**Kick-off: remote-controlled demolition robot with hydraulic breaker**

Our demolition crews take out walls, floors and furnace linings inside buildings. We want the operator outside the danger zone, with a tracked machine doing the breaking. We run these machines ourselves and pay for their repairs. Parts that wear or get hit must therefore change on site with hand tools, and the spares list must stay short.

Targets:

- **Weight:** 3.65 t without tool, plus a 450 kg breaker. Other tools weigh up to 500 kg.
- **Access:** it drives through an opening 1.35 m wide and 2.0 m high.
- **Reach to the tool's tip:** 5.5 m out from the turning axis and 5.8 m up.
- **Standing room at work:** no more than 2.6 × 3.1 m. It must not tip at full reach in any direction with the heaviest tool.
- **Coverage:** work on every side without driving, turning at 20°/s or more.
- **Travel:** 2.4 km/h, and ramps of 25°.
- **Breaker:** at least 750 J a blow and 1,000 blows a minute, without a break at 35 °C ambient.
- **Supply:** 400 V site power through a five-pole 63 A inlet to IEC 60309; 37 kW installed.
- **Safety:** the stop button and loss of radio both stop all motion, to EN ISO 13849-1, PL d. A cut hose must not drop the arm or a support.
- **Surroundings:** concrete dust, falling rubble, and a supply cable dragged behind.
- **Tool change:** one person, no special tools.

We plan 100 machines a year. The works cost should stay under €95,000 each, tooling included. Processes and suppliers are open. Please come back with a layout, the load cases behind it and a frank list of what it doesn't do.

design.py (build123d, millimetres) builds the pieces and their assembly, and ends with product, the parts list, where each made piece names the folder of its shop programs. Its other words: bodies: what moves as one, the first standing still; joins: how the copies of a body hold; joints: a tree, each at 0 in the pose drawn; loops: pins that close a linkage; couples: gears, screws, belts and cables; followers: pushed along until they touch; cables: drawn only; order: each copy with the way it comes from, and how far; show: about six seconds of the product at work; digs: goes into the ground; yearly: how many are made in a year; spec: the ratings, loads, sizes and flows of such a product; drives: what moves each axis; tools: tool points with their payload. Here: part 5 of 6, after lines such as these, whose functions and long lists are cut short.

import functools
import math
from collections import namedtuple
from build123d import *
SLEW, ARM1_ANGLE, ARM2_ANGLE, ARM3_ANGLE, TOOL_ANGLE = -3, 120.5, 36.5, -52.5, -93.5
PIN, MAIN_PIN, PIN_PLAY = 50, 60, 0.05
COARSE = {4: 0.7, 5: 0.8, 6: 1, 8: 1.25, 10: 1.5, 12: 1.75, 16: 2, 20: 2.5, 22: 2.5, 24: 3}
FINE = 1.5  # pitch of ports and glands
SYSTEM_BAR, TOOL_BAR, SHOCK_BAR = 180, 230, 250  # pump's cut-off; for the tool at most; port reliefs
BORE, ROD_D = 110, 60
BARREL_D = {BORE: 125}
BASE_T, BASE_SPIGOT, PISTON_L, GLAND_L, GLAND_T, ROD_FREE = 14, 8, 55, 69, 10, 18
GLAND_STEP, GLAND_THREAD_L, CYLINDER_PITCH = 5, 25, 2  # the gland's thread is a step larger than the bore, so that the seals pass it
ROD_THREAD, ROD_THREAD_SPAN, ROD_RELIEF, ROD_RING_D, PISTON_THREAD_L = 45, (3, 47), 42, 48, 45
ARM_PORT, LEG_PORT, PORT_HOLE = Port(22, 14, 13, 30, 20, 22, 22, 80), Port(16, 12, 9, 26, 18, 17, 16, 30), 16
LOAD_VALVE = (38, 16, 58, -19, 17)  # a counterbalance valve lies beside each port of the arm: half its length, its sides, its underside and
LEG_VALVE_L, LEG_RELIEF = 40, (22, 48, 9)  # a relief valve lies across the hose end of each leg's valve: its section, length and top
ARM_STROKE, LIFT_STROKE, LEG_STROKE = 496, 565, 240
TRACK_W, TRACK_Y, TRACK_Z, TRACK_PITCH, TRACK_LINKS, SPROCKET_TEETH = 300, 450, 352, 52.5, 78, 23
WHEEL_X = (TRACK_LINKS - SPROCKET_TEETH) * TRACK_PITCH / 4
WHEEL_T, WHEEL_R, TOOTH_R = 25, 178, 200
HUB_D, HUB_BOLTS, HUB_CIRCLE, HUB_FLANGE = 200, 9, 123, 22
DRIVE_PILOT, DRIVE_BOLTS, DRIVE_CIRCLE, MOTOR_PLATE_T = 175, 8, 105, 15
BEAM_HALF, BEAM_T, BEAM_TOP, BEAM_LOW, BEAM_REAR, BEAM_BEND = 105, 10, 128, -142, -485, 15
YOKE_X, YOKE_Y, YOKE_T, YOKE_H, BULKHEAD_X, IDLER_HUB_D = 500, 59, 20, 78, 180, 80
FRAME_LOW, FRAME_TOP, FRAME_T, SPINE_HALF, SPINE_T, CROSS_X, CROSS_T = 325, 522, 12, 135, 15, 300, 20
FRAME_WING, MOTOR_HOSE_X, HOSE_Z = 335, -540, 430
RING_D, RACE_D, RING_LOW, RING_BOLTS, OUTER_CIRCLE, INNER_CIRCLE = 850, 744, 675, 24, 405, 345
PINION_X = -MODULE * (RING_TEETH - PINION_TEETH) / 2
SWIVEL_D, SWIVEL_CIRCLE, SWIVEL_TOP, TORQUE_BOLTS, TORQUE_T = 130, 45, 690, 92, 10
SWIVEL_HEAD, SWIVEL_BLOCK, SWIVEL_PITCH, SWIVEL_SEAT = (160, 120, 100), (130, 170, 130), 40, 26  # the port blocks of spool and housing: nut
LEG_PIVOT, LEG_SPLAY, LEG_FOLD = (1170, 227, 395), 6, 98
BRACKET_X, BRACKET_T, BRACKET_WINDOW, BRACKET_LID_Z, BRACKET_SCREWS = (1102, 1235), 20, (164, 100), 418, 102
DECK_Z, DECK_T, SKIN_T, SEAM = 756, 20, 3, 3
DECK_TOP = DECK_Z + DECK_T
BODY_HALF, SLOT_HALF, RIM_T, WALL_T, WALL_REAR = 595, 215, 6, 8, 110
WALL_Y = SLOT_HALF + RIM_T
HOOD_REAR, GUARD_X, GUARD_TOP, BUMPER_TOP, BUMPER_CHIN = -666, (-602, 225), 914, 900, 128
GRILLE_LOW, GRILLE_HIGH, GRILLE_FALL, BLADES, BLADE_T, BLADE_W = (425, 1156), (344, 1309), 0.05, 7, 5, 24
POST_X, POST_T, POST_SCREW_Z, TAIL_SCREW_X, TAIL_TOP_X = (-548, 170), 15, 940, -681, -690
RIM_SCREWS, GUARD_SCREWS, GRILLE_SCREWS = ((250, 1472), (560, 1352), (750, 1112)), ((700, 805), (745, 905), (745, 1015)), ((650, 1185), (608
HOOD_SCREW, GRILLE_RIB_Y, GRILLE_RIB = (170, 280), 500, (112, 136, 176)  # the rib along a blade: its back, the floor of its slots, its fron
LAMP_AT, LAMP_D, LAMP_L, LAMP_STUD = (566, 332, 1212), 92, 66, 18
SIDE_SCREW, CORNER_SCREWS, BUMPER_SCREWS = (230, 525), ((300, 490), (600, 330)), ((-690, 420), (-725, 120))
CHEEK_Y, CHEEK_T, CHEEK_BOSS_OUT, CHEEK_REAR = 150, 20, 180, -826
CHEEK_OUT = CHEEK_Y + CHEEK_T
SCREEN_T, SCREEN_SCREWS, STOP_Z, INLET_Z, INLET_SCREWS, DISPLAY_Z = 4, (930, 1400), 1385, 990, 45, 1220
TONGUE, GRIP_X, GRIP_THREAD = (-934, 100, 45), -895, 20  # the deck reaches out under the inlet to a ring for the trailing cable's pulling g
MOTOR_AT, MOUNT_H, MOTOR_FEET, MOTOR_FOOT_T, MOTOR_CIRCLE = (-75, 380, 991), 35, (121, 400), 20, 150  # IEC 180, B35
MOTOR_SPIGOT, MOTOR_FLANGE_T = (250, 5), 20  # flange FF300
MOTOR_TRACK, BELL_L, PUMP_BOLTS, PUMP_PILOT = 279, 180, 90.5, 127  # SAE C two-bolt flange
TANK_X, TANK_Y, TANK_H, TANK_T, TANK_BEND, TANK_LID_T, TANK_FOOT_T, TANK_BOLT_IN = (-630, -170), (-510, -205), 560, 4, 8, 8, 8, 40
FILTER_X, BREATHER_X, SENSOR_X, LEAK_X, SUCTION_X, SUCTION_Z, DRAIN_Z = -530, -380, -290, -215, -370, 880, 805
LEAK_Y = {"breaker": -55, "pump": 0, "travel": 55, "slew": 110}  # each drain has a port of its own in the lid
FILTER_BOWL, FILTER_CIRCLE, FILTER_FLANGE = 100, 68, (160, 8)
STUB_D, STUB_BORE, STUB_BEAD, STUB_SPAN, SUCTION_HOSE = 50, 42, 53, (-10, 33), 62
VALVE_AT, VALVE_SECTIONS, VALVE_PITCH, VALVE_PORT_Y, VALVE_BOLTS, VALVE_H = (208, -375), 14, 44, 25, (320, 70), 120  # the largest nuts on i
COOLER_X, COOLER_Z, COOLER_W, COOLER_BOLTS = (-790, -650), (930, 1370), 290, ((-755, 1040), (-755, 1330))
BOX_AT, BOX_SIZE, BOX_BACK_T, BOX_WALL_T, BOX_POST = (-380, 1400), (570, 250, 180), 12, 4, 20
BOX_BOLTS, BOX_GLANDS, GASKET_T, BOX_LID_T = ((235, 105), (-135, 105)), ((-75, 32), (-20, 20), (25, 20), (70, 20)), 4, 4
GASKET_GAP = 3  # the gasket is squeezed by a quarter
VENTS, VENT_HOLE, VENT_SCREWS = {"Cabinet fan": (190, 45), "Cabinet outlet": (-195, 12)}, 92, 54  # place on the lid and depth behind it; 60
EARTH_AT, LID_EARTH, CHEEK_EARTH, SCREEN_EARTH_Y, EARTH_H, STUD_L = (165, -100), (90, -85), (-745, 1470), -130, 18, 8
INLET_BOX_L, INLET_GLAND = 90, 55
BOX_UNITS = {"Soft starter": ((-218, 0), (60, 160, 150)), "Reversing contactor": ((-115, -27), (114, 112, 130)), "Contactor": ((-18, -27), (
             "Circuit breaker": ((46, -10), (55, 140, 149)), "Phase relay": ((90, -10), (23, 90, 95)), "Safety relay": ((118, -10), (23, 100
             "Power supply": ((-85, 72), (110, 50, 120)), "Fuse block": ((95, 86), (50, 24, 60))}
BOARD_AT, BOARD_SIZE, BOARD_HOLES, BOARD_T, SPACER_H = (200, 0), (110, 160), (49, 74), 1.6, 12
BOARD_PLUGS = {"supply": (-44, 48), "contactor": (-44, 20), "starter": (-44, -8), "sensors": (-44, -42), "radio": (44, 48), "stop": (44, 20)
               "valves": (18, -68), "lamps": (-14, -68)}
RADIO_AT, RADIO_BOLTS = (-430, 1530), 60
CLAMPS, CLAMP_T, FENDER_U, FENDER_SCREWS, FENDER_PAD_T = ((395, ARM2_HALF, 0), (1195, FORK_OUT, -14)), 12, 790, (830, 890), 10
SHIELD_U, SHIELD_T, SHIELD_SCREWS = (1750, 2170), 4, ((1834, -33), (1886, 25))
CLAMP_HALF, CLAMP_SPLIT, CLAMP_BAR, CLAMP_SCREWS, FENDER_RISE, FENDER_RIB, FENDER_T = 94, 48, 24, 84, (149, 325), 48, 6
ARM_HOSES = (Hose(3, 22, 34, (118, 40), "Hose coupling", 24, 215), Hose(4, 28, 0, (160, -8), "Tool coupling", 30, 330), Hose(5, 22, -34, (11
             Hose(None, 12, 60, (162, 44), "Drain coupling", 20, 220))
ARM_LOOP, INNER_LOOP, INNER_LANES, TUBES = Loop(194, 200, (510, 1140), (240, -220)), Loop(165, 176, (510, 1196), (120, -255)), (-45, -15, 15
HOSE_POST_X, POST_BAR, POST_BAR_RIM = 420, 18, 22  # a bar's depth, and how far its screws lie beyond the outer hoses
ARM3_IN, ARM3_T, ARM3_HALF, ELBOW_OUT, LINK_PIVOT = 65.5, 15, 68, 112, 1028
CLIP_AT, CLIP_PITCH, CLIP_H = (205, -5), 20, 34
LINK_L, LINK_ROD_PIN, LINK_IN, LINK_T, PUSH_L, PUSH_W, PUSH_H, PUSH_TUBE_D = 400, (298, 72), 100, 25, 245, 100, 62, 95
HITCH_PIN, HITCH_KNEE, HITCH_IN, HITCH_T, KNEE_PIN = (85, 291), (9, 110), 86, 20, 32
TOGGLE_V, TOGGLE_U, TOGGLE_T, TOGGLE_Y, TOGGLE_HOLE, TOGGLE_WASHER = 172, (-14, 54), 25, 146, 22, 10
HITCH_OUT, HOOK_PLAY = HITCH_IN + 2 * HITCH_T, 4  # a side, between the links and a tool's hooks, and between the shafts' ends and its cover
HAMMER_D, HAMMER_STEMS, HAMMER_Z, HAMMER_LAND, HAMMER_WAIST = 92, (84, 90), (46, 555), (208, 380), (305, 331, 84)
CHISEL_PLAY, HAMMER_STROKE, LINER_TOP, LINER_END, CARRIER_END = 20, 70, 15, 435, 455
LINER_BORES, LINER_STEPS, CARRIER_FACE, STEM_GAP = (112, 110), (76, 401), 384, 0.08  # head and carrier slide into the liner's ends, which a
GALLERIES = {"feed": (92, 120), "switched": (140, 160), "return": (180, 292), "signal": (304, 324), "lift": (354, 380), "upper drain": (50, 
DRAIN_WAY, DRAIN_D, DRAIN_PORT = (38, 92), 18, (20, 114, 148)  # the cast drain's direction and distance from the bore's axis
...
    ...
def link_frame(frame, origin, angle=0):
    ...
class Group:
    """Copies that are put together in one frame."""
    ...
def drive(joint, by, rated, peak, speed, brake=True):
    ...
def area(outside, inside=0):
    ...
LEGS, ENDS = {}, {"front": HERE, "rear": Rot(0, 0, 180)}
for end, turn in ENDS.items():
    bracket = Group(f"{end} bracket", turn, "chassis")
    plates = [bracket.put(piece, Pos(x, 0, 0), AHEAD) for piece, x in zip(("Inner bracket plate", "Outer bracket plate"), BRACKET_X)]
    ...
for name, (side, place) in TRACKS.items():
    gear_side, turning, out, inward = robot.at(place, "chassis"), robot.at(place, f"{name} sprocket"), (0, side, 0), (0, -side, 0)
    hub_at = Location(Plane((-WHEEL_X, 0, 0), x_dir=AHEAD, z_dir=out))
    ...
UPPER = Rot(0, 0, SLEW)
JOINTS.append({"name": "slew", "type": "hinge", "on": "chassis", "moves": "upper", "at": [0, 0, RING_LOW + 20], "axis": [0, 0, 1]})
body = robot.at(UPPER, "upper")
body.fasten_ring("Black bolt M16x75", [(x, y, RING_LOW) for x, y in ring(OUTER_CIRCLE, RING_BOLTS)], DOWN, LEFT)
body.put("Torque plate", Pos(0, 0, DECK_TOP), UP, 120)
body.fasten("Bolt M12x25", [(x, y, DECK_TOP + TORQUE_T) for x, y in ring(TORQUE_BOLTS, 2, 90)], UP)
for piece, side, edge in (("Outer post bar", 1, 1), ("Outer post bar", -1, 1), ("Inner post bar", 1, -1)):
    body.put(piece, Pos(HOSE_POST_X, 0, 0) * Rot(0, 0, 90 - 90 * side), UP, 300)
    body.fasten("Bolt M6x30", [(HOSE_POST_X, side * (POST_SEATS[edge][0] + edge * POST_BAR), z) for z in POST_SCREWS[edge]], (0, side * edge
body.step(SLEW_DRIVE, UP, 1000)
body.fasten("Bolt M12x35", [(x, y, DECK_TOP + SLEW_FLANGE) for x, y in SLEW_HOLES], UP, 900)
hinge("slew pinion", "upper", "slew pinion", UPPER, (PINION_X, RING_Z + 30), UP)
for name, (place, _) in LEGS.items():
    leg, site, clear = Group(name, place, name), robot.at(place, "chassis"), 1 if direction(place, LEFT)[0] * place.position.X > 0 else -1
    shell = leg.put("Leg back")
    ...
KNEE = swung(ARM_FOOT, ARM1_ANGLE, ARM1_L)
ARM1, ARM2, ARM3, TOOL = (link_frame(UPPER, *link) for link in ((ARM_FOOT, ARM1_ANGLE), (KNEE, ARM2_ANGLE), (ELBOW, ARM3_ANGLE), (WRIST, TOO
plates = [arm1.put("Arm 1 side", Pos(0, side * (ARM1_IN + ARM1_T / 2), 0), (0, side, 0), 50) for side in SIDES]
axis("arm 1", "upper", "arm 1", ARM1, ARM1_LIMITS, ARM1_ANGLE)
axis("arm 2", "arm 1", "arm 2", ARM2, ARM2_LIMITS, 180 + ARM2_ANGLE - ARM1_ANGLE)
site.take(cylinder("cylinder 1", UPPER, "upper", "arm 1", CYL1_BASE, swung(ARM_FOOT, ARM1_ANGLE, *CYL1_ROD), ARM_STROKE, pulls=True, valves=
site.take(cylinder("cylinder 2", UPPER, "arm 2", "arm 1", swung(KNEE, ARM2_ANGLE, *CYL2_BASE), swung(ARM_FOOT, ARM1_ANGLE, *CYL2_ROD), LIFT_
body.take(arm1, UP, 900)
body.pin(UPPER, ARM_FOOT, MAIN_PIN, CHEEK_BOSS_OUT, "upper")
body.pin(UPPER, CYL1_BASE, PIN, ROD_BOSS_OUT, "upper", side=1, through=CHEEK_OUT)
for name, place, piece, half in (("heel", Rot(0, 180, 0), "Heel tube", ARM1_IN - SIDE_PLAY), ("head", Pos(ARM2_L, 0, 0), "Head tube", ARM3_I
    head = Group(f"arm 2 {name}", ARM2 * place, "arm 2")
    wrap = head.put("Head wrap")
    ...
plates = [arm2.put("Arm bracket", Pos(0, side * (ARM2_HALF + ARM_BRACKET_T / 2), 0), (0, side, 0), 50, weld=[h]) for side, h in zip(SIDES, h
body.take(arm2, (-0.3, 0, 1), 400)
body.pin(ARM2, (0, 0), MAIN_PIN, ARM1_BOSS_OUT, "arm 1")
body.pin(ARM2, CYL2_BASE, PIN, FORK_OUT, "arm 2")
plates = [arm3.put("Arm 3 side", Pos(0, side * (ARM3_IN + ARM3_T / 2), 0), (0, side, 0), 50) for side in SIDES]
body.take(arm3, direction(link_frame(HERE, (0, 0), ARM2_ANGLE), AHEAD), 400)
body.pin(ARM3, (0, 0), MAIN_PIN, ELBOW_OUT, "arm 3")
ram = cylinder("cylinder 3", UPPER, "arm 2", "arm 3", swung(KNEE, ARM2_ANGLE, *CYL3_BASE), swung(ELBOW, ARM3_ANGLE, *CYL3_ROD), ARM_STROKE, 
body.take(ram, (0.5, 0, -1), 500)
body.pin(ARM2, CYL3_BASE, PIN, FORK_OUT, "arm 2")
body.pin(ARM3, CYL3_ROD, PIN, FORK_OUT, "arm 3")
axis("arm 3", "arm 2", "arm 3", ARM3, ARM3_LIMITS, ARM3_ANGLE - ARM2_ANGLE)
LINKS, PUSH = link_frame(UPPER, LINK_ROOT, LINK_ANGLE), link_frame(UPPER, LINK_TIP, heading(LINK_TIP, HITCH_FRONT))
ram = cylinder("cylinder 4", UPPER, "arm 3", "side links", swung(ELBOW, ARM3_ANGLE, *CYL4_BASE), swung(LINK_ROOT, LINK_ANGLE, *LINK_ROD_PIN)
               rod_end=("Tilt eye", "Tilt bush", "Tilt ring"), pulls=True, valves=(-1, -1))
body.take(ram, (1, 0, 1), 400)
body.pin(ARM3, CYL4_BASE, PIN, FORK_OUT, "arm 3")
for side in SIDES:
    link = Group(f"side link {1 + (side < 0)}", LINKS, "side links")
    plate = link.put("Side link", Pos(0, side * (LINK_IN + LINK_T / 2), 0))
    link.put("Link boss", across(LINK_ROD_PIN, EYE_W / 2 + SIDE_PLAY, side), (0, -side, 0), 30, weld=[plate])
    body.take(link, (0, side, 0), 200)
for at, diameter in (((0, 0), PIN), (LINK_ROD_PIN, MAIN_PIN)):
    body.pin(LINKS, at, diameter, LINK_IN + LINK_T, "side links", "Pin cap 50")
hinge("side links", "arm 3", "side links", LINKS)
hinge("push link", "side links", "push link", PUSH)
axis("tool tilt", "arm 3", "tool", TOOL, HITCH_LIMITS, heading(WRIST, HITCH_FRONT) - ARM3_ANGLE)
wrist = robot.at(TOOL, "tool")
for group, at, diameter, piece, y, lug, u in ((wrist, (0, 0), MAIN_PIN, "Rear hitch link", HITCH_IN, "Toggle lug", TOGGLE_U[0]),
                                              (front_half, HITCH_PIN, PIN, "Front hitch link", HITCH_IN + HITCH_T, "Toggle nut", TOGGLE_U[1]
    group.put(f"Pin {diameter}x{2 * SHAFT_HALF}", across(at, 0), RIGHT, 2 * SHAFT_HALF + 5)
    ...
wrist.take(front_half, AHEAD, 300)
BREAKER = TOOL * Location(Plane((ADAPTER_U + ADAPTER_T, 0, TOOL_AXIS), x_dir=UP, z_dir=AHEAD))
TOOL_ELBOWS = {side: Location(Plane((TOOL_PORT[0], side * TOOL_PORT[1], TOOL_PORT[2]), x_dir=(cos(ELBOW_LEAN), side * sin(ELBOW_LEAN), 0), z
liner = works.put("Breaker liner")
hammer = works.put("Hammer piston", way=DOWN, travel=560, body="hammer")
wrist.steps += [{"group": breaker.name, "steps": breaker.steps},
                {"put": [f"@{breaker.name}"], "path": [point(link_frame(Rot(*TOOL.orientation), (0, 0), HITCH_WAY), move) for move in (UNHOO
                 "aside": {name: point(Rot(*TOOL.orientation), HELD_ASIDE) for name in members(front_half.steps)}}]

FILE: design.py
for side in SIDES:
    wrist.put("Knee pin", along((HITCH_KNEE[0], side * HITCH_OUT, HITCH_KNEE[1]), (0, -side, 0)), (0, side, 0), 80)
    wrist.stretch(f"Circlip {KNEE_PIN}", along((HITCH_KNEE[0], side * (HITCH_IN - 0.25), HITCH_KNEE[1]), (0, -side, 0)))
    wrist.fasten("Toggle washer", [(TOGGLE_U[0] - TOGGLE_T / 2, side * TOGGLE_Y, TOGGLE_V)], BACK, 20)
    wrist.fasten("Bolt M16x120", [(TOGGLE_U[0] - TOGGLE_T / 2 - TOGGLE_WASHER, side * TOGGLE_Y, TOGGLE_V)], BACK)
    wrist.fasten("Nut M16", [(TOGGLE_U[1] + TOGGLE_T / 2, side * TOGGLE_Y, TOGGLE_V)], AHEAD, 30, (0, side * 60, 0))  # locks the toggle screw
body.pin(LINKS, (LINK_L, 0), PIN, LINK_IN + LINK_T, "side links")
for name, at, travel, more in (("hammer", (0, 0, HAMMER_WAIST[1]), HAMMER_LIFT, {}), ("spool", (SPOOL_X, 0, SPOOL_LANDS[1][0]), SPOOL_STROKE, {"holds_by": "load"}),
                               ("chisel", (0, 0, RETAINER_Z), CHISEL_PLAY, {"holds_by": "load", "after": {"hammer": CHISEL_PLAY}})):
    JOINTS.append({"name": name, "type": "slide", "on": "tool", "moves": name, "at": point(BREAKER, at), "axis": direction(BREAKER, DOWN), "range": [0, travel], **more})
feed, drain, over = (point(BREAKER, p) for p in ((TOOL_PORT[0], -TOOL_PORT[1], TOOL_PORT[2] + 22), (*TOOL_PORT[:2], TOOL_PORT[2] + 22), (0, (HAMMER_STEMS[0] + LINER_BORES[1]) / 4, GALLERIES["switched"][1] + 5)))
FLOWS += [{"of": "oil", "bar": SYSTEM_BAR, "in": feed, "out": over, "open": {"spool": SPOOL_STROKE}, "shut": {"spool": 0}, "bore": 6},
          {"of": "oil", "bar": SYSTEM_BAR, "in": over, "out": drain, "open": {"spool": 0}, "shut": {"spool": SPOOL_STROKE}, "bore": 6}]
drive("hammer", [liner, hammer], *[area(*reversed(HAMMER_STEMS)) * bar / 10 for bar in (SYSTEM_BAR, TOOL_BAR)], 9000, brake=False)

# ---- Power unit, tank, valves and cooler
MOTOR = Location(Plane(MOTOR_AT, x_dir=LEFT, z_dir=AHEAD))
power = Group("power unit", UPPER * MOTOR, "upper")
motor = power.put("Motor")
power.put("Shaft coupling", way=UP, travel=75, press=[motor])  # keyed to the motor's shaft and splined to the pump's, and it turns with them
power.put("Bell housing", way=UP, travel=190)
power.fasten("Bolt M16x55", [(x, y, 18) for x, y in ring(MOTOR_CIRCLE, 4, 45)], UP)
for side in SIDES:
    power.fasten("Nut M16", [(x, y, -MOTOR_FLANGE_T) for x, y in ring(MOTOR_CIRCLE, 4, 45) if x * side > 0], DOWN, 18, (side * 150, 0, 0))
power.put("Pump", Pos(0, 0, BELL_L), UP, 70)
power.fasten("Bolt M16x40", [(x, y, BELL_L + 18) for x, y in ring(PUMP_BOLTS, 2)], UP)
body.fasten("Rubber mount", [(x, y, DECK_TOP) for x, y in MOUNTS], UP, 25)
body.take(power, UP, 900)
for side, feet in zip(SIDES, (MOUNTS[::2], MOUNTS[1::2])):
    body.fasten("Bolt M12x35", [(x, y, DECK_TOP + MOUNT_H + MOTOR_FOOT_T) for x, y in feet], UP, None, (0, side * 52, 0), (0, 0, 900))

tank = Group("tank", UPPER * Pos(0, TANK_MIDDLE, 0), "upper")
shells = [tank.put("Tank shell", Pos(sum(TANK_X) / 2, 0, TANK_FLOOR))]
shells.append(tank.put("Tank shell", Pos(sum(TANK_X) / 2, 0, TANK_FLOOR) * Rot(0, 0, 180), BACK, 30, weld=shells))
plates = [tank.put(piece, Pos(0, side * (TANK_Y[1] - TANK_MIDDLE - TANK_T / 2), 0), (0, side, 0), 30, weld=shells) for piece, side in zip(("Tank suction side", "Tank side"), SIDES)]
tank.put("Suction stub", along((SUCTION_X, TANK_Y[1] - TANK_MIDDLE, SUCTION_Z), LEFT), LEFT, 30, weld=plates[:1])
tank.put("Port boss", along((SUCTION_X, TANK_Y[0] - TANK_MIDDLE, DRAIN_Z), RIGHT), RIGHT, 30, weld=plates[1:])
tank.put("Tank lid", Pos(0, 0, TANK_FLOOR + TANK_H), UP, 30, weld=shells + plates)
for side in SIDES:
    tank.put("Tank foot", Pos(0, side * (TANK_Y[1] - TANK_MIDDLE - TANK_BOLT_IN), DECK_TOP), DOWN, 30, weld=shells)
for piece, x, y in (("Return filter", FILTER_X, 0), *TANK_PORTS):
    tank.put(piece, Pos(x, y, TANK_TOP), UP, 270)

tank.fasten("Bolt M8x16", [(x, y, TANK_TOP + FILTER_FLANGE[1]) for x, y in FILTER_BOLTS], UP)
tank.fasten("Taper plug M16", [(SUCTION_X, TANK_Y[0] - TANK_MIDDLE - LEG_PORT.height - 1, DRAIN_Z)], RIGHT, 15)
body.take(tank, UP, 900)
body.fasten("Bolt M12x25", [(x, y, TANK_FLOOR) for x, y in TANK_BOLTS], UP)
body.put("Oil cooler", Pos(0, -CHEEK_OUT, 0), BACK)
body.fasten("Bolt M12x35", [(x, -CHEEK_Y, z) for x, z in COOLER_BOLTS], LEFT)
body.put("Valve bank", Pos(*VALVE_AT, DECK_TOP), (0, -0.06, 1), 800)
body.fasten("Bolt M10x30", [(x, y, DECK_TOP + 15) for x, y in VALVE_FEET], UP)

# ---- Electrics
CABINET = UPPER * Location(Plane((BOX_AT[0], CHEEK_OUT, BOX_AT[1]), x_dir=BACK, z_dir=LEFT))
cabinet = Group("cabinet", CABINET, "upper")
back, tray, rim = cabinet.put("Cabinet back"), Pos(0, 0, BOX_BACK_T), BOX_BACK_T + BOX_SIZE[2]
walls = [cabinet.put("Cabinet wall", tray, weld=[back])]
walls.append(cabinet.put("Cabinet wall", tray * Rot(0, 0, 180), weld=[back, *walls]))
for x, y in BOX_POSTS:
    cabinet.put("Cabinet lug", Pos(x, y, rim), UP, 30, weld=[walls[y > 0]])
for piece, (at, size) in BOX_UNITS.items():
    cabinet.put(piece, tray * Pos(*at), UP, 200)
    cabinet.fasten("Screw M5x10", [(at[0] + x, at[1] + y, BOX_BACK_T + 4) for x, y in unit_ears(size)], UP)
cabinet.fasten("Earth stud", [(*EARTH_AT, BOX_BACK_T)], UP, 200)
cabinet.fasten("Board spacer", [(x, y, BOX_BACK_T) for x, y in BOARD_POSTS], UP, 15)
cabinet.put("Controller board", tray * Pos(*BOARD_AT, SPACER_H), UP, 200)
cabinet.fasten("Screw M4x8", [(x, y, BOX_BACK_T + SPACER_H + BOARD_T) for x, y in BOARD_POSTS], UP)
for side in SIDES:
    for y, size in BOX_GLANDS:
        cabinet.fasten(f"Cable gland M{size}", [(side * BOX_SIZE[0] / 2, side * y, BOX_BACK_T + BOX_SIZE[2] / 2)], (side, 0, 0), 15)
cabinet.put("Cabinet gasket", Pos(0, 0, rim), UP, 20)
door, LID_Z = Group("cabinet lid", CABINET, "upper"), rim + GASKET_GAP
CABINET_LID = door.put("Cabinet lid", Pos(0, 0, LID_Z))
for piece, (x, depth) in VENTS.items():
    door.put(piece, Pos(x, 0, LID_Z + BOX_LID_T), UP, depth + 10)
door.fasten("Screw M5x10", [(x, y, LID_Z + BOX_LID_T + 4) for x, y in VENT_HOLES], UP)
door.fasten("Earth stud", [(*LID_EARTH, LID_Z)], DOWN, 15)
cabinet.take(door, UP, 70)
cabinet.fasten("Screw M6x16", [(x, y, LID_Z + BOX_LID_T) for x, y in BOX_POSTS], UP)
body.take(cabinet, LEFT, 450)
body.fasten("Bolt M12x35", [(x, CHEEK_Y, z) for x, z in BOX_HOLES], RIGHT)
body.fasten("Earth stud", [(CHEEK_EARTH[0], CHEEK_OUT, CHEEK_EARTH[1])], LEFT, 15)
body.fasten("Cable gland M32", [(CHEEK_REAR + INLET_GLAND, CHEEK_OUT, INLET_Z)], LEFT, 15)
body.put("Radio receiver", Location(Plane((RADIO_AT[0], -CHEEK_OUT, RADIO_AT[1]), x_dir=AHEAD, z_dir=RIGHT)), RIGHT, 400)
body.fasten("Bolt M8x35", [(x, -CHEEK_Y, z) for x, z in RADIO_HOLES], LEFT)

SCREEN_FACE = CHEEK_REAR - SCREEN_T
screen = Group("tail screen", UPPER, "upper")
screen.put("Tail screen")
screen.fasten("Earth stud", [(CHEEK_REAR, SCREEN_EARTH_Y, INLET_Z)], AHEAD, 15)
seats = {z: Location(Plane((SCREEN_FACE, 0, z), x_dir=RIGHT, z_dir=BACK)) for z in (STOP_Z, DISPLAY_Z, INLET_Z)}
screen.put("Inlet box", seats[INLET_Z] * Pos(0, 0, -SCREEN_T), AHEAD, 30)
for piece, seat in zip(("Stop button", "Display", "Power inlet"), seats.values()):
    screen.put(piece, seat, BACK, 60)
screen.fasten("Screw M6x20", [(SCREEN_FACE - 6, y, INLET_Z + z) for y, z in corners(INLET_SCREWS, INLET_SCREWS)], BACK)
body.take(screen, BACK)
body.fasten("Screw M8x16", [(SCREEN_FACE, side * (CHEEK_Y + CHEEK_T / 2), z) for side in SIDES for z in SCREEN_SCREWS], BACK)

# ---- Covers
bumper = Group("bumper", UPPER, "upper")
bumper.put("Bumper floor", Pos(0, 0, DECK_Z - SKID_T / 2), DOWN, 30, weld=[bumper.put("Bumper")])
body.take(bumper, BACK)
body.fasten("Bolt M10x20", [(x, y, DECK_Z - SKID_T) for x, y in both_sides(BUMPER_SCREWS)], DOWN)
body.put("Cable anchor", Pos(GRIP_X, 0, DECK_TOP) * Rot(0, 0, 90), UP, 25)
body.put("Tail cover", way=BACK)
body.fasten("Screw M8x16", [(x, y, roof_height(HOOD_REAR)) for x, y in TAIL_TOP_HOLES], UP)
body.put("Roof panel", ROOF_PLACE, UP, 100)
body.fasten("Screw M8x16", [point(ROOF_PLACE, (x, y, SKIN_T)) for x, y in ROOF_HOLES], direction(ROOF_PLACE, UP))
for side, name in zip(SIDES, ("Left", "Right")):
    out, inward, flip = (0, side, 0), (0, -side, 0), Rot(90 - 90 * side, 0, 0)
    body.put("Lamp", along((LAMP_AT[0], side * LAMP_AT[1], LAMP_AT[2]), AHEAD), AHEAD, 30)
    body.fasten("Nut M8", [(LAMP_AT[0] - WALL_T, side * LAMP_AT[1], LAMP_AT[2])], BACK, 20)
    body.put("Side guard", Pos(sum(GUARD_X) / 2, 0, 0) * Rot(0, 0, 90 - 90 * side), out, 150)
    corner, hood, grille = (Group(f"{name.lower()} {part}", UPPER, "upper") for part in ("corner guard", "hood", "grille"))
    skin = corner.put(f"{name} corner")
    corner.put("Corner floor", Pos(0, 0, DECK_Z - SKID_T / 2) * flip, DOWN, 30, weld=[skin])
    corner.put("Corner cheek", Pos(0, side * (WALL_Y - RIM_T / 2), 0), inward, 30, weld=[skin])
    body.take(corner, AHEAD, 600)
    body.fasten("Bolt M10x20", [(x, side * y, DECK_Z - SKID_T) for x, y in CORNER_SCREWS], DOWN)
    body.fasten("Bolt M10x20", [(x, side * y, DECK_Z - SKIN_T) for x, y in SIDE_SCREWS], DOWN)
    hood.put("Hood rim", Pos(0, side * (WALL_Y - RIM_T / 2), 0), inward, 30, weld=[hood.put(f"{name} hood")])
    body.take(hood, UP, 800)
    body.fasten("Bolt M8x16", [(x, side * SLOT_HALF, z) for x, z in (*GUARD_SCREWS, *RIM_SCREWS)], inward)
    body.fasten("Bolt M8x16", [(x, side * BODY_HALF, POST_SCREW_Z) for x in (TAIL_SCREW_X, *POST_X)], out)
    body.fasten("Bolt M8x16", [point(hood_screw_place(), (0, side * HOOD_SCREW[1], 0.1))], direction(hood_screw_place(), UP))
    post = grille.put("Grille post", Pos(0, side * (GRILLE_POST_Y - WALL_T / 2), 0))
    blades = [grille.put("Grille blade", link_frame(HERE, blade_place(k), -math.degrees(math.atan(GRILLE_FALL))) * flip, out, 30, weld=[post]) for k in range(BLADES)]
    grille.put("Grille strap", Pos(0, side * (BLADE_TAIL[2] - 3), 0), out, 30, weld=blades)
    grille.put("Grille rib", Pos(0, side * GRILLE_RIB_Y, 0), (-1, 0, GRILLE_FALL), 60, weld=blades)
    body.take(grille, (1, 0, -GRILLE_FALL), 500)
    body.fasten("Bolt M8x16", [(x, side * WALL_Y, z) for x, z in GRILLE_SCREWS], inward, 28, (500, 0, 0))

# ======== Hoses and cables
#
# 400 V 63 A, three phases and earth, from the site: inlet box - motor circuit breaker - contactor - reversing contactor - soft starter - motor (37 kW, 67 A;
# the pump's stroke limiter and cut-off keep it to 58 A, it starts unloaded on 200 A for 2 s, and the thermistor's cores lie in its cable). The phase relay closes that half
# of the reversing contactor which turns the pump the right way. The earth cores of inlet and motor go to the cabinet's stud, and 16 mm2 leads from there
# to studs on the lid and on the frame's cheek; the tail screen has its own, from the inlet box.
# 400 V 1 A from the contactor's line side: power supply and phase relay, each with its own fuse.
# 24 V 20 A from the power supply: controller board (5.5 A, fused there) and fuse block. From the fuse block: cooler's fan (6.3 A, switched by its own
# thermostat; fuse 10 A, 1.5 mm2), cabinet's fan (0.2 A) and safety relay (0.1 A), each with a fuse of 2 A and 0.5 mm2.
# Stop: each of the safety relay's two channels runs through a contact of the tail button and a stop contact of the receiver, which open at the operator's
# button and when the radio link is lost. No processor lies in this path. The relay's first contact feeds the board's "stop" terminal, and so the contactor's
# coil (0.3 A), the starter's run input and the valve bank (3 A); its second, the reversing contactor's coils (0.3 A). So two contactors in series stop the
# motor, and every spool centres. The relay resets, from the receiver's start contact, only if the mirror contacts show that both have opened.
# From the board's other terminals (BOARD_PLUGS): lamps (1.7 A); oil sensor and filter switch; CAN to valve bank (and on to the swivel's angle sensor), display and receiver.
# 5 V 0.1 A from the board's regulator: processor and CAN transceiver.
# Oil, 96 l/min at 18 MPa: tank - pump - valve bank - cooler - filter - tank, with a load signal from the bank to the pump. Each drive has a section of the
# bank and two hoses; the brakes of slew and tracks are opened by their own motor's pressure. Pump, slew motor, travel motors (through the swivel's drain)
# and the breaker's seals each have a drain straight to the tank. A counterbalance valve on each port of the arm's cylinders holds the load until the other side is fed.
# Hoses are compact ones to ISO 18752, and lie on no less than their least radius: 120 for DN19 (28 outside), 90 for DN12 (22), 65 for DN10, 50 for the drains;
# where there is no room for that, a steel tube makes the bend. The breaker's are 1900 long, a tenth more than the farthest pose needs.

CABLES = []


def cable(d, *runs, finish="black rubber", bend=0):
    """Each run is a body, a frame and points in that frame. With a bend radius, the points are corners, which it rounds; a corner may have its own as a fourth number."""
    spots = [(on, Vector(point(frame, tuple(p)[:3])), (*p, bend)[3]) for on, frame, *points in runs for p in points]
    chords = [b - a for (_, a, _), (_, b, _) in zip(spots, spots[1:])]
    through = [(*spots[0][:2], chords[0])]
    for (on, p, radius), a, b in zip(spots[1:], chords, chords[1:]):
        if bend:
            a, b, half = a.normalized(), b.normalized(), a.get_angle(b) / 2
            crown = [(on, p + (b - a).normalized() * radius * (1 / cos(half) - 1), a + b)] if half > 25 else []
            arc = [(on, p - a * radius * tan(half), a), *crown, (on, p + b * radius * tan(half), b)]
            through += arc[(arc[0][1] - through[-1][1]).dot(a) < 5:]
        else:
            through.append((on, p, a / a.length**2 + b / b.length**2))
    through.append((*spots[-1][:2], chords[-1]))
    CABLES.append({"d": d, "finish": finish, "through": [[on, point(HERE, p), direction(HERE, way)] for on, p, way in through]})


def pipe(d, *runs):
    """A steel tube, bent to three diameters."""
    cable(d, *runs, finish="zinc steel", bend=3 * d)


def inside(*points):
    return "upper", UPPER, *points


def in_cabinet(*points):
    return "upper", CABINET, *points


def from_valve(number, side, height):
    """Straight up from a section's inner (1) or outer (-1) port."""
    x, y = valve_port(number, side * VALVE_PORT_Y)
    return inside((x, y, DECK_TOP + VALVE_H), (x, y, height))


def to_port(name, end):
    """The last points of a hose that comes to a leg cylinder's base (0) or gland (1)."""
    ram = CYLINDERS[name]
    middle, half = Vector(BARREL_D[ram.bore] / 2 + ram.port.height + ram.port.banjo / 2, 0, ports(ram.stroke)[end]), ram.port.thread / 2 + 3 if end else LEG_VALVE_L
    return f"{name} barrel", ram.frame, middle + Vector(DOWN) * (half + 45), middle + Vector(DOWN) * half


def to_valve(name, end, way, reach):
    """Straight into the valve at an arm cylinder's base (0) or gland (1), from that way along the cylinder."""
    ram, (half, near, far, *_) = CYLINDERS[name], LOAD_VALVE
    middle = Vector(point(ram.seats[end], (0, (near + far) / 2, 0)))
    return f"{name} barrel", ram.frame, middle + Vector(way) * (half + reach), middle + Vector(way) * half


def to_tank(name, rise=75):
    return inside(*[(LEAK_X, TANK_MIDDLE + LEAK_Y[name], TANK_TOP + NIPPLE_L + z) for z in (rise, 0)])


# ---- Supply, return and drains
PUMP_X, PUMP_TOP, COOLER_PORT_X = MOTOR_AT[0] + BELL_L + 130, MOTOR_AT[2] + 135, COOLER_X[0] + 35
cable(SUCTION_HOSE, inside((SUCTION_X, TANK_Y[1] + STUB_SPAN[1], SUCTION_Z), (SUCTION_X, 204, SUCTION_Z), (10, 208, 858), (130, MOTOR_AT[1], 845), (PUMP_X, MOTOR_AT[1], 845)), bend=190)
pump_elbow, cooler_elbow = (PUMP_X - 35, MOTOR_AT[1] - 50, 1222), (COOLER_PORT_X + 90, -440, 1460)
cable(28, from_valve(0, 1, 1345), inside((0, 175, 1275), pump_elbow), bend=200)
pipe(20, inside(pump_elbow, (PUMP_X + 30, MOTOR_AT[1], 1205), (PUMP_X + 30, MOTOR_AT[1], PUMP_TOP)))
cable(28, from_valve(0, -1, 1010), inside((-85, -490, 1460), cooler_elbow), bend=200)
pipe(22, inside(cooler_elbow, (COOLER_PORT_X, -432, 1460), (COOLER_PORT_X, -432, COOLER_Z[1])))
pipe(22, inside((COOLER_PORT_X, -215, COOLER_Z[1]), (COOLER_PORT_X, -215, 1530), (FILTER_X, TANK_MIDDLE, 1530), (FILTER_X, TANK_MIDDLE, TANK_TOP + 90)))
cable(10, inside((valve_port(0)[0] - 20, VALVE_AT[1], DECK_TOP + VALVE_H - 25), (-112, VALVE_AT[1], 1375), (10, 190, 1310), (PUMP_X + 85, MOTOR_AT[1], 1285), (PUMP_X + 85, MOTOR_AT[1], PUMP_TOP)), bend=80)
cable(18, inside((PUMP_X - 45, MOTOR_AT[1] + 30, MOTOR_AT[2] + 90), (PUMP_X - 45, MOTOR_AT[1] + 30, 1380), (-40, 170, 1440), (-80, -200, 1490)), to_tank("pump", 110), bend=90)
cable(14, inside((-SWIVEL_HEAD[0] / 2, -20, DECK_TOP + 75), (-150, -20, DECK_TOP + 75), (-140, -290, 900), (-135, -285, 1250), (-100, -280, 1470)), to_tank("travel"), bend=55)
cable(12, inside((PINION_X, -55, 1000), (PINION_X, -190, 1000), (-145, -190, 1180), (-100, -240, 1470)), to_tank("slew"), bend=50)

# ---- Slew, and the ways through the swivel
for side in SIDES:
    pipe(12, from_valve(1, side, 975 - 12 * side), inside((-95 + 12 * side, -170, 935 - 12 * side), (-125 + 12 * side, 15 * side, 991), (PINION_X + 68, 15 * side, 991)))
for k in range(6):  # legs and tracks: the hoses arch back over the arm's tubes, and dive under cylinder 1
    for side in SIDES:
        (x, y), height = HEAD_WAYS[3 * (2 - 2 * (k // 3) + (side > 0)) + k % 3], 1085 + 18 * k
        cable(LEG_PORT.hose, from_valve(8 + k, side, height), inside((x, 12 * side - 255, height), (x, y, 1016 + y / 4), (x, y, DECK_TOP + SWIVEL_HEAD[2])), bend=90)
SWIVEL_FACE = SWIVEL_BLOCK[0] / 2 + SEAT_H
for y, z in TRACK_WAYS:  # each track's drain lies between its two hoses
    side, rise = math.copysign(1, y), (z - SPINE_MIDDLE) / SWIVEL_PITCH
    motor = side * (TRACK_Y - BEAM_HALF - 88), TRACK_Z + 28 * rise
    cable(17 if rise else 12, ("chassis", HERE, (-SWIVEL_FACE, y, z), (-135, y, z), (-230, y, SPINE_MIDDLE + 22 * rise), (-520, y, HOSE_Z + 38 + 18 * rise), (-570, *motor), (-WHEEL_X + 60, *motor)), bend=90)
for name, (place, _) in LEGS.items():
    end, side = (math.copysign(1, v) for v in (place.position.X, place.position.Y))
    for port, (y, z) in enumerate(way for way in LEG_WAYS if way[0] * side > 0):
        level, lane, ram = BRACKET_LID_Z + 12 - 24 * port, -24 * end * side * port, CYLINDERS[f"{name} cylinder"]
        spine = "chassis", HERE, (end * SWIVEL_FACE, y, z), (end * 200, y, z), (end * 900, side * 15, level)
        over = ("chassis", place, (-200, lane, level - LEG_PIVOT[2]), (-125, lane, 190)), (f"{name} cylinder barrel", ram.frame, *[(77, -1.5 * lane, 0), (66, -1.5 * lane, 250)][:2 * port])
        cable(LEG_PORT.hose, spine, *over, to_port(f"{name} cylinder", port), bend=75)
    (near, far), y = ports(LEG_STROKE), -end * side  # the pilot tube, by which the rod side's pressure opens the leg's valve
    cable(6, (f"{name} cylinder barrel", ram.frame, (88, 11 * y, near), (84, 30 * y, near + 18), (66, 34 * y, near + 70), (66, 34 * y, far - 70), (84, 30 * y, far - 18),
              (88, 11 * y, far)), finish="zinc steel")

# ---- Arm
for name in ("cylinder 1", "cylinder 2", "cylinder 3", "cylinder 4"):  # the pilot tubes, by which each side's pressure opens the other side's valve
    ram = CYLINDERS[name]
    (near, far), low = ports(ram.stroke), BARREL_D[ram.bore] / 2 + 5
    for y in (7, -7):
        pipe(6, (f"{name} barrel", ram.frame, *[(low + rise, y, z) for rise, z in ((22, near + 14), (22, near + 40), (0, near + 70), (0, far - 70), (22, far - 40), (22, far - 14))]))
cable(ARM_PORT.hose, from_valve(2, -1, 1200), inside((-190, -80, 1260)), to_valve("cylinder 1", 0, UP, 90), bend=130)
cable(ARM_PORT.hose, from_valve(2, 1, 1175), to_valve("cylinder 1", 1, DOWN, 270), bend=130)


def s_loop(loop, lane, side, inward, leaves=0):
    """The corners of an S, for a hose that lies lane inside the middle of its first bend; it ends that far inward, and at that angle to arm 2."""
    knee = swung(KNEE, ARM2_ANGLE, *loop.knee)
    back, last = heading(loop.foot, knee) + math.degrees(math.asin(2 * loop.radius / math.dist(loop.foot, knee))), ARM2_ANGLE + leaves
    first, second = (loop.foot, loop.radius - lane), (knee, -loop.radius - lane)
    runs = []
    for on, (centre, radius), a, b in (("upper", first, 0, 20), ("arm 1", first, 20, back / 2 + 10), ("arm 1", first, back / 2 + 10, back), ("arm 1", second, back, (back + last) / 2),
                                       ("arm 2", second, (back + last) / 2, last)):
        x, z = swung(centre, (a + b) / 2 - 90, radius / cos((b - a) / 2))
        runs.append((on, UPPER, (x, side * (loop.y - inward * (on == "arm 2")), z, abs(radius))))
    return runs


def beside(on, frame, side, *points):
    return on, frame, *[(u, side * y, v) for u, y, v in points]


TILT_HOSE_ENDS = {-1: ((232, 102, 99), (315, 99, 152), (410, 76, 169), (504, 47, 164)),
                  1: ((219, 118, 87), (282, 158, 128), (363, 181, 140), (453, 144, 134), (477, 49, 123), (419, -25, 123), (335, -45, 131), (252, -41, 141))}
for side in SIDES:
    (u1, y1, v1), (u2, y2, v2) = CLAMPS
    for k, hose in enumerate(ARM_HOSES[:3 + (side < 0)]):
        (y, v), out, z = hose.at, side * ARM_LOOP.y, ARM_LOOP.foot[1] - ARM_LOOP.radius + hose.clamp
        joint = (HOSE_POST_X - 70 - 45 * (k % 2), out, z)  # the nuts that join tubes and hoses are staggered
        if not hose.section:
            start = inside(*[(*p, 60) for p in reversed(to_tank("breaker", 70)[2:])], (-60, -412, 1467, 60), (40, -200, 1322, 60), (330, out, z, 90))
        elif side < 0:
            start, x = inside(joint), valve_port(hose.section)[0]
            pipe(TUBES[hose.d], from_valve(hose.section, 1, 985), inside((x, out, z), joint))
        else:
            start, height = inside(joint), 1046 - 24 * k
            pipe(TUBES[hose.d], from_valve(hose.section, -1, height), inside((140, out, height), (290 - 22 * k, out, z), joint))
        cable(hose.d, start, *s_loop(ARM_LOOP, hose.clamp, side, 12, 10), ("arm 2", ARM2, (u1 - 45, side * (y1 + CLAMP_SPLIT), v1 + hose.clamp),
              (u2, side * (y2 + CLAMP_SPLIT), v2 + hose.clamp), (1580, side * y, v), (SHIELD_U[0] + SHIELD_T - 60, side * y, v)), bend=220)
    tips = [Vector(SHIELD_U[0] + SHIELD_T + hose.length, side * hose.at[0], hose.at[1]) for hose in ARM_HOSES]
    start = [("arm 2", ARM2, tip, tip + (15, 0, 0)) for tip in tips]
    clip = [(CLIP_AT[0] - CLIP_PITCH, ARM3_IN + ARM3_T + CLIP_H / 2, CLIP_AT[1] + v) for v in (-16, 16)]
    cable(ARM_PORT.hose, start[2], beside("arm 2", ARM2, side, (1962, 123, -105), (1991, 179, -234), (1965, 203, -303), (1958, 203, -395), (2057, 151, -483)),
          beside("arm 3", ARM3, side, (398, 102, -147), (340, 95, -133), (273, 96, -118), *clip, *TILT_HOSE_ENDS[side]), to_valve("cylinder 4", side < 0, DOWN if side < 0 else UP, 15))
    sag = beside("arm 3", ARM3, side, (455, 250, -70), (577, 264, -138), (701, 267, -203), (837, 276, -241), (985, 281, -222), (1095, 331, -167), (1196, 391, -86))
    entry = beside("tool", BREAKER, -side, (-42, 353, -95), (4, 260, -30))
    ferrule = "tool", BREAKER * TOOL_ELBOWS[-side], *[(x, 0, z) for x, z in map(elbow_point, (FERRULE_L + 15, FERRULE_L))]
    cable(ARM_HOSES[1].d, start[1], beside("arm 2", ARM2, side, (2207, 172, -36), (2289, 233, -193), (2272, 236, -324)), sag, entry, ferrule)
    cable(36, sag, entry)  # the spiral guard over the hose
    if side < 0:  # the breaker's drain
        cable(ARM_HOSES[3].d, start[3], beside("arm 2", ARM2, side, (2144, 182, 8), (2240, 219, -114), (2281, 271, -259), (2261, 301, -419)),
              beside("arm 3", ARM3, side, (558, 313, -120), (696, 307, -204), (835, 266, -279), (918, 146, -358), (1029, 53, -438)),
              ("tool", BREAKER, (-430, -11, 31), (-300, 85, 36), (-200, 122, 41), (-105, 126, 42), (-40, 122, 30), (2, 117, 49), *[(*DRAIN_PORT[:2], DRAIN_PORT[2] - NIPPLE_L - z) for z in (10, 0)]))
gland_joint = "cylinder 2 barrel", ARM2, (288, 142, -237)
pipe(TUBES[ARM_PORT.hose], (*gland_joint, (334, 142, -283)), to_valve("cylinder 2", 1, UP, 61))
INNER_ENDS = ((-45, [gland_joint]), (-20, [("arm 2", ARM2, (340, 138, -175)), to_valve("cylinder 2", 0, UP, 110)]),
              (-16, [("arm 2", ARM2, (340, 138, -145), (800, -26, -90), (1120, -26, -90)), to_valve("cylinder 3", 0, DOWN, 60)]),
              (-14, [("arm 2", ARM2, (340, 138, -116), (700, -52, -90), (1420, -52, -90)), to_valve("cylinder 3", 1, DOWN, 150)]))
for k, (lane, (leaves, end)) in enumerate(zip(INNER_LANES, INNER_ENDS)):
    number, z = 7 - k // 2, INNER_LOOP.foot[1] - INNER_LOOP.radius + lane
    joint = (HOSE_POST_X - 70 - 45 * (k % 2), INNER_LOOP.y, z)
    pipe(TUBES[ARM_PORT.hose], from_valve(number, 1 - 2 * (k % 2), 1008 + 18 * k), inside((valve_port(number)[0], INNER_LOOP.y, z), joint))
    cable(ARM_PORT.hose, inside(joint), *s_loop(INNER_LOOP, lane, 1, 23, leaves), *end, bend=180)

# ---- Electrics
BOX_END, BOX_MIDDLE, INLET_X = BOX_SIZE[0] / 2, BOX_BACK_T + BOX_SIZE[2] / 2, CHEEK_REAR + INLET_GLAND
GREEN = "green plastic"


def gland(side, k, offset=0):
    """The way out through a gland: side 1 is the rear wall."""
    return in_cabinet(*[(side * (BOX_END + x), side * BOX_GLANDS[k][0] + offset, BOX_MIDDLE) for x in (-8, 0, 22, 28)])


def unit_top(name, x=0, y=0):
    at, size = BOX_UNITS[name]
    return [(at[0] + x, at[1] + y, BOX_BACK_T + size[2] + z) for z in (0, 4)]


def unit_side(name, side, y, z):
    """A terminal in a unit's side; y is measured in the cabinet."""
    at, size = BOX_UNITS[name]
    return at[0] + side * size[0] / 2, y, z


def plug(name):
    x, y = BOARD_PLUGS[name]
    return [(BOARD_AT[0] + x, BOARD_AT[1] + y, BOX_BACK_T + SPACER_H + BOARD_T + z) for z in (10, 35)]


def earth(at, z=BOX_BACK_T, way=1):
    return [(*at, z + way * (EARTH_H + rise)) for rise in (6, 0)]


def wire(a, b, over, *places, d=4):
    """From one unit's top to another's, at that height."""
    start, end = unit_top(a, *places[0]), unit_top(b, *places[1])
    cable(d, in_cabinet(*start, ((start[0][0] + end[0][0]) / 2, (start[0][1] + end[0][1]) / 2, over), *end[::-1]))


cable(24, in_cabinet(unit_side("Circuit breaker", 1, -70, 135), (130, -82, 135), (220, -77, 106)), gland(1, 0), inside((-770, 268, 1250), (INLET_X, 280, 1090), (INLET_X, 252, 1014), (INLET_X, CHEEK_OUT + 26, INLET_Z),
      (INLET_X, CHEEK_OUT + 20, INLET_Z), (INLET_X, 85, INLET_Z), (INLET_X, 55, INLET_Z), (INLET_X - 5, 20, INLET_Z), (SCREEN_FACE + 30, -4, INLET_Z)))
cable(24, in_cabinet(unit_side("Soft starter", -1, 75, BOX_MIDDLE)), gland(-1, 0), inside((25, 290, 1400), (0, 345, 1270), (-100, MOTOR_AT[1], 1200), (MOTOR_AT[0] - 100, MOTOR_AT[1], 1190)))
MAINS = ("Circuit breaker", "Contactor", "Reversing contactor", "Soft starter")
for a, b in zip(MAINS, MAINS[1:]):
    for y, colour in ((-60, "brown"), (-40, "black"), (-20, "grey")):
        cable(7, in_cabinet(unit_side(a, -1, y, 100), unit_side(b, 1, y, 100)), finish=f"{colour} plastic")
cable(7, in_cabinet(unit_side("Circuit breaker", 1, -20, 80), unit_side("Phase relay", -1, -20, 80)))
cable(7, in_cabinet((BOX_END - 8, -84, BOX_MIDDLE), (255, -88, 100), (205, -100, 80), *earth(EARTH_AT)), finish=GREEN)
cable(7, in_cabinet((8 - BOX_END, 66, BOX_MIDDLE), (-258, 48, 92), (-264, 0, 70), (-260, -80, 60), (-220, -104, 60), (-150, -106, 60), (90, -106, 62), (148, -102, 58), *earth(EARTH_AT)), finish=GREEN)

cable(7, in_cabinet(*earth(LID_EARTH, LID_Z, -1)[::-1], (130, -108, 120), *earth(EARTH_AT)), finish=GREEN)
cable(7, in_cabinet(*earth(EARTH_AT)[::-1], (200, -95, 70), (245, 20, 75), (255, 62, 98)), gland(1, 3), inside((-735, 245, 1470), *[(CHEEK_EARTH[0], CHEEK_OUT + EARTH_H + y, CHEEK_EARTH[1]) for y in (6, 0)]), finish=GREEN)
cable(7, inside((SCREEN_FACE + 30, -20, INLET_Z), (INLET_X, -45, INLET_Z), (INLET_X, -85, INLET_Z), (INLET_X - 8, -115, INLET_Z), (CHEEK_REAR + EARTH_H, SCREEN_EARTH_Y, INLET_Z)), finish=GREEN)
wire("Contactor", "Power supply", 165, (15, 45), (30, 0), d=5)
cable(8, in_cabinet(unit_side("Power supply", 1, 86, 55), unit_side("Fuse block", -1, 86, 55)))
wire("Fuse block", "Safety relay", 150, (0, 6), (0, 40))
wire("Safety relay", "Phase relay", 148, (0, -30), (0, 0))  # the second contact
cable(4, in_cabinet(*unit_top("Phase relay", 0, 10), (84, 2, 160), (46, 4, 172), (-50, 0, 168), *unit_top("Reversing contactor", 30, 20)[::-1]))  # its two coils
wire("Safety relay", "Contactor", 176, (0, -40), (0, -20))  # the mirror contacts' loop
wire("Contactor", "Reversing contactor", 160, (-15, -35), (35, -35))
cable(5, in_cabinet(*unit_top("Fuse block", 16, 6), (112, 88, 135), (120, 60, 168), (VENTS["Cabinet fan"][0] - 45, 30, 168)))
cable(6, in_cabinet(*plug("supply"), (125, 72, 88), (20, 88, 90), unit_side("Power supply", 1, 88, 90)))
cable(5, in_cabinet(*plug("contactor"), (140, 25, 135), (60, 20, 172), *unit_top("Contactor", 10, 30)[::-1]))
cable(5, in_cabinet(*plug("starter"), (138, -12, 135), (60, -15, 184), (-120, -15, 170), unit_side("Soft starter", 1, -5, 152)))
cable(5, in_cabinet(*plug("stop"), (200, 12, 90), unit_side("Safety relay", 1, 10, 95)))
cable(6, in_cabinet(unit_side("Safety relay", 1, -20, 105), (220, -17, 102)), gland(1, 1, 3.3), inside((-735, 240, 1340), (-700, 200, 1220), (-640, 195, 1075), (-635, 155, 1036), (-700, 100, 1060),
      (-745, 70, 1130), (-735, 25, 1320), (-755, 0, STOP_Z), (SCREEN_FACE + 45, 0, STOP_Z)))
cable(6, in_cabinet(*plug("panel"), (258, -22, 92)), gland(1, 1, -3.3), inside((-728, 245, 1335), (-708, 206, 1215), (-655, 197, 1078), (-658, 155, 1042), (-715, 95, 1066), (-765, 35, 1140),
      (-785, 0, DISPLAY_Z), (SCREEN_FACE + 14, 0, DISPLAY_Z)))
for start, offset in (([*plug("radio"), (256, 34, 94)], 3.3), ([unit_side("Safety relay", 1, 22, 110), (220, 22, 104)], -3.3)):  # CAN; stop and start contacts
    cable(6, in_cabinet(*start), gland(1, 2, offset), inside(*[(x, y, z + offset) for x, y, z in ((-722, 265, 1460), (-700, 245, 1540), (-620, 215, 1560), (-330, 195, 1552), (-190, 180, 1545), (-165, 100, 1530),
          (-165, -120, 1520), (-220, -195, 1510), (RADIO_AT[0] + 115, -198, RADIO_AT[1] - 20), (RADIO_AT[0] + 80, -198, RADIO_AT[1] - 20))]))
cable(7, in_cabinet(*unit_top("Fuse block", -16, 6), (68, 90, 125), (15, 86, 162), (-170, 75, 174), (-238, 62, 175), (-259, 42, 152), (-259, 24, 118)), gland(-1, 1), inside((-35, 235, 1400), (-90, 100, 1370), (-330, 60, 1330), (-520, -100, 1330), (-545, -160, 1330),
      (-600, -188, 1290), (-660, -225, 1260), (-665, -290, 1240), (-665, -CHEEK_OUT - COOLER_W / 2, sum(COOLER_Z) / 2 + 55)))
cable(8, in_cabinet(*plug("valves"), (185, -72, 135), (40, -62, 178), (-130, -66, 174), (-238, -58, 175), (-259, -44, 152), (-258, -28, 120)), gland(-1, 2), inside((-25, 225, 1370), (-70, 100, 1352), (-105, -150, 1345), (-112, -300, 1200),
      (-125, -460, 950), (-105, -485, 860), (valve_port(0)[0] - 14, -485, 850)))
cable(6, inside(*[(-45, y, 845) for y in (-SWIVEL_HEAD[1] / 2, -130, -230, VALVE_AT[1] + 75)]))  # from the valve bank to the swivel's angle sensor
cable(6, in_cabinet(*plug("lamps"), (165, -66, 135), (40, -70, 176), (-130, -80, 172), (-238, -80, 175), (-259, -78, 152), (-259, -74, 118)), gland(-1, 3, -3.3),
      inside((40, 275, 1320), (200, 290, 1280), (480, LAMP_AT[1], LAMP_AT[2]), (LAMP_AT[0] - LAMP_STUD, *LAMP_AT[1:])))
cable(6, inside((LAMP_AT[0] - LAMP_STUD, *LAMP_AT[1:]), (480, LAMP_AT[1] - 8, LAMP_AT[2]), (150, 262, 1320), (-40, 120, 1385), (-50, -150, 1370), (150, -262, 1320), (480, -LAMP_AT[1], LAMP_AT[2]),
      (LAMP_AT[0] - LAMP_STUD, -LAMP_AT[1], LAMP_AT[2])))
cable(6, in_cabinet(*plug("sensors"), (142, -48, 135), (40, -42, 176), (-130, -56, 170), (-238, -70, 175), (-259, -68, 152), (-259, -66, 118)), gland(-1, 3, 3.3), inside((-35, 235, 1340), (-110, 100, 1400), (-150, -150, 1440), (-250, -290, 1460),
      (SENSOR_X, TANK_MIDDLE, 1425), (SENSOR_X, TANK_MIDDLE, TANK_TOP + 50)))
cable(5, inside((SENSOR_X - 8, TANK_MIDDLE, TANK_TOP + 50), (SENSOR_X - 15, TANK_MIDDLE, 1435), (-380, TANK_MIDDLE, 1455), (FILTER_X + 80, TANK_MIDDLE, 1422), (FILTER_X + 55, TANK_MIDDLE, 1420)))

S355, S235, DC01, C45, ALLOY, WEAR = "structural steel S355", "mild steel S235", "steel DC01", "steel C45", "alloy steel 42CrMo4", "wear steel 450 HB"
YELLOW, GREY, BLACK, PALE, TAN = "#f7b21e paint", "#55585e paint", "#17171a paint", "#c8c8c4 paint", "#a08c64 paint"
ZINC, BARE, RUBBER = "zinc steel", "steel", "black rubber"


def made(material, finish, **more):
    return {"material": material, "finish": finish, **more}


def bought(name, material, finish, **more):
    return {"bought": name, "material": material, "finish": finish, **more}


def tapped(size, points, start, end, pitch=None):
    return [{"male": False, "d": size, "pitch": pitch or COARSE[size], "from": [x, y, start], "to": [x, y, end]} for x, y in points]


def stud(size, start, end, pitch=None):
    return [{"male": True, "d": size, "pitch": pitch or COARSE[size], "from": [0, 0, start], "to": [0, 0, end]}]


PIECES = {
    "Frame floor": made(S355, GREY),
    "Frame web": made(S355, GREY),
    "Cross web": made(S355, GREY),
    "Frame top": made(S355, GREY),
    "Pedestal": made(S355, GREY),
    "Pedestal rib": made(S355, GREY),
    "Spine bulkhead": made(S355, GREY),
    "Belly cover": made(S235, GREY),
    "Pedestal flange": made(S355, GREY),
    "Left beam half": made(S355, GREY),
    "Right beam half": made(S355, GREY),
    "Beam bulkhead": made(S355, GREY),
    "Beam end": made(S355, GREY),
    "Motor plate": made(S355, GREY),
    "Motor rib": made(S355, GREY),
    "Track skid": made(S355, GREY),
    "Bracket lid": made(S355, GREY),
    "Grease lid": made(S355, GREY),
    "Leg lug": made(S355, GREY),
    "Idler rail": made(S355, GREY),
    "Inner bracket plate": made(S355, GREY),
    "Outer bracket plate": made(S355, GREY),
    "Bracket floor": made(S355, GREY),
    "Leg tube": made(S355, GREY),
    "Leg cap tube": made(S355, GREY),
    "Sprocket": made(C45, BLACK),
    "Roller": made(C45, BLACK),
    "Idler hub": made(S355, BLACK),
    "Idler disc": made(S355, BLACK),
    "Yoke bridge": made(S355, BLACK),
    "Yoke arm": made(S355, BLACK),
    "Yoke pad": made(S355, BLACK),
    "Idler axle": made(ALLOY, BARE),
    "Roller axle": made(ALLOY, BARE),
    "Track": bought("rubber track 300 x 52.5 x 78, steel cords", "rubber NR", RUBBER, grams=150000),
    "Travel motor": bought("planetary travel drive 50 : 1 with hydraulic motor, spring brake and counterbalance valve", "steel", BLACK, grams=26000, threads=tapped(12, ring(DRIVE_CIRCLE, DRIVE_BOLTS), -BEAM_HALF, HUB_FLANGE - BEAM_HALF)),
    "Travel hub": bought("planetary travel drive 50 : 1 with hydraulic motor, spring brake and counterbalance valve", "steel", BLACK, grams=22000, threads=tapped(16, ring(HUB_CIRCLE, HUB_BOLTS), -WHEEL_T / 2, -WHEEL_T / 2 - HUB_FLANGE)),
    "Track tensioner": bought("track tensioner with grease cylinder and recoil spring", "steel", BLACK, grams=11000, threads=stud(20, -45, 0) + stud(20, YOKE_X - BULKHEAD_X, YOKE_X - BULKHEAD_X + 18)),
    "Slew inner ring": bought("four-point ball slewing ring 850, internal gear m6 z102, sealed", "steel", BLACK, grams=58000, threads=tapped(16, ring(INNER_CIRCLE, RING_BOLTS), 0, 36)),
    "Slew outer ring": bought("four-point ball slewing ring 850, internal gear m6 z102, sealed", "steel", "#3a3632 paint", grams=54000),
    "Slew motor": bought("planetary slew gearbox with hydraulic motor, spring brake and pinion m6 z17", "steel", BLACK, grams=36000),
    "Slew pinion": bought("planetary slew gearbox with hydraulic motor, spring brake and pinion m6 z17", "steel", BARE, grams=6000),
    "Swivel housing": bought("hydraulic swivel, 12 ways and a drain, with multi-turn angle sensor, CAN", "steel", BLACK, grams=20000, threads=tapped(12, ring(SWIVEL_CIRCLE, 4, 45), FRAME_LOW + FRAME_T, FRAME_LOW + FRAME_T + 25)),
    "Swivel spool": bought("hydraulic swivel, 12 ways and a drain, with multi-turn angle sensor, CAN", "steel", BARE, grams=18000),
    "Leg back": made(S355, YELLOW),
    "Leg side": made(S355, YELLOW),
    "Leg belly": made(S355, YELLOW),
    "Toe plate": made(S355, YELLOW),
    "Foot plate": made(S355, YELLOW),
    "Leg cap": made(DC01, YELLOW),
    "Sole": made("rubber NR", RUBBER),
    "Sole sleeve": made(S235, ZINC),
    "Leg boss": made(S355, YELLOW),
    "Stop sleeve": made(S355, BARE),
    "Arm barrel": made(S355, BLACK, threads=tapped(BORE + GLAND_STEP, [(0, 0)], barrel_end(ARM_STROKE) - 1, barrel_end(ARM_STROKE) - GLAND_THREAD_L, CYLINDER_PITCH)),
    "Arm rod": made(S355, "chrome", threads=stud(ROD_THREAD, *ROD_THREAD_SPAN, CYLINDER_PITCH)),
    "Lift barrel": made(S355, BLACK, threads=tapped(BORE + GLAND_STEP, [(0, 0)], barrel_end(LIFT_STROKE) - 1, barrel_end(LIFT_STROKE) - GLAND_THREAD_L, CYLINDER_PITCH)),
    "Lift rod": made(S355, "chrome", threads=stud(ROD_THREAD, *ROD_THREAD_SPAN, CYLINDER_PITCH)),
    "Leg barrel": made(S355, BLACK, threads=tapped(BORE + GLAND_STEP, [(0, 0)], barrel_end(LEG_STROKE) - 1, barrel_end(LEG_STROKE) - GLAND_THREAD_L, CYLINDER_PITCH)),
    "Leg rod": made(S355, "chrome", threads=stud(ROD_THREAD, *ROD_THREAD_SPAN, CYLINDER_PITCH)),
    "Cylinder eye": made(S355, BLACK),
    "Rod eye": made(S355, BLACK),
    "Tilt eye": made(S355, BLACK),
    "Port boss": made(S355, BLACK),
    "Arm port boss": made(S355, BLACK),
    "Guard saddle": made(S355, BLACK),
    "Guard block": made(S355, BLACK),
    "Cylinder base 110": made(S355, BLACK),
    "Gland 110": made(C45, "blackened steel", threads=stud(BORE + GLAND_STEP, GLAND_L - GLAND_THREAD_L, GLAND_L - 4, CYLINDER_PITCH)),
    "Piston 110": made(C45, BARE, threads=tapped(ROD_THREAD, [(0, 0)], 0, PISTON_THREAD_L, CYLINDER_PITCH)),
    "Piston seal 110": bought("piston seal 110 x 99", "rubber NBR", RUBBER),
    "Guide ring 110": bought("split guide strip 110 x 107 x 20", "phenolic laminate", "#7a5a3a plastic", flexible=True),
    "Gland seal 110": bought("static seal 104 x 110", "rubber NBR", RUBBER),
    "Rod guide": bought("split guide strip 60 x 63 x 20", "phenolic laminate", "#7a5a3a plastic", flexible=True),
    "Rod seal": bought("rod seal 60 x 70", "rubber NBR", RUBBER),
    "Thread seal": bought("static seal 42 x 48", "rubber NBR", RUBBER),
    "Wiper": bought("metal-cased wiper 60 x 70 x 7", "rubber NBR", RUBBER),
    "Pin wiper": bought("metal-cased wiper 50 x 60 x 7", "rubber NBR", RUBBER),
    "Eye ring": bought("soft rubber ring 60 x 72 x 4", "rubber NBR", RUBBER),
    "Tilt ring": bought("soft rubber ring 65 x 77 x 4", "rubber NBR", RUBBER),
    "Leg valve": bought("banjo pilot check valve M16 x 1.5, 35 MPa, 50 l/min, with a relief valve set to 25 MPa", "steel", ZINC, threads=stud(LEG_PORT.thread, 0, -LEG_PORT.stud, FINE)),
    "Port elbow": bought("banjo fitting M16 x 1.5 with hose-burst valve, 30 l/min", "steel", ZINC, threads=stud(LEG_PORT.thread, 0, -LEG_PORT.stud, FINE)),
    "Arm valve": bought("banjo counterbalance valve M22 x 1.5, 120 l/min, pilot ratio 4 : 1, set to 25 MPa", "steel", ZINC, grams=1000, threads=stud(ARM_PORT.thread, 0, -ARM_PORT.stud, FINE)),
    "Arm barrel guard": made(S235, BLACK),
    "Arm rod guard": made(S235, BLACK),
    "Lift barrel guard": made(S235, BLACK),
    "Lift rod guard": made(S235, BLACK),
    "Eared rod guard": made(S235, BLACK),
    "Guard slide": made("phosphor bronze", "bronze"),
    "Deck": made(S355, GREY),
    "Ring plate": made(S355, GREY),
    "Cover post": made(S355, GREY),
    "Tail stay": made(S355, GREY),
    "Cheek": made(S355, BLACK),
    "Slot wall": made(S355, BLACK),
    "Hose post": made(S355, BLACK),
    "Outer post bar": made(S355, BLACK),
    "Inner post bar": made(S355, BLACK),
    "Torque plate": made(S355, BLACK),
    "Lamp bracket": made(S355, YELLOW),
    "Hood lug": made(S355, BLACK),
    "Main boss": made(S355, YELLOW),
    "Anchor tube": made(S355, BLACK),
    "Anchor lug": made(S355, BLACK),
    "Left hood": made(DC01, YELLOW),
    "Right hood": made(DC01, YELLOW),
    "Hood rim": made(S235, YELLOW),
    "Left corner": made(DC01, GREY),
    "Right corner": made(DC01, GREY),
    "Bumper": made(DC01, GREY),
    "Tail cover": made(DC01, GREY),
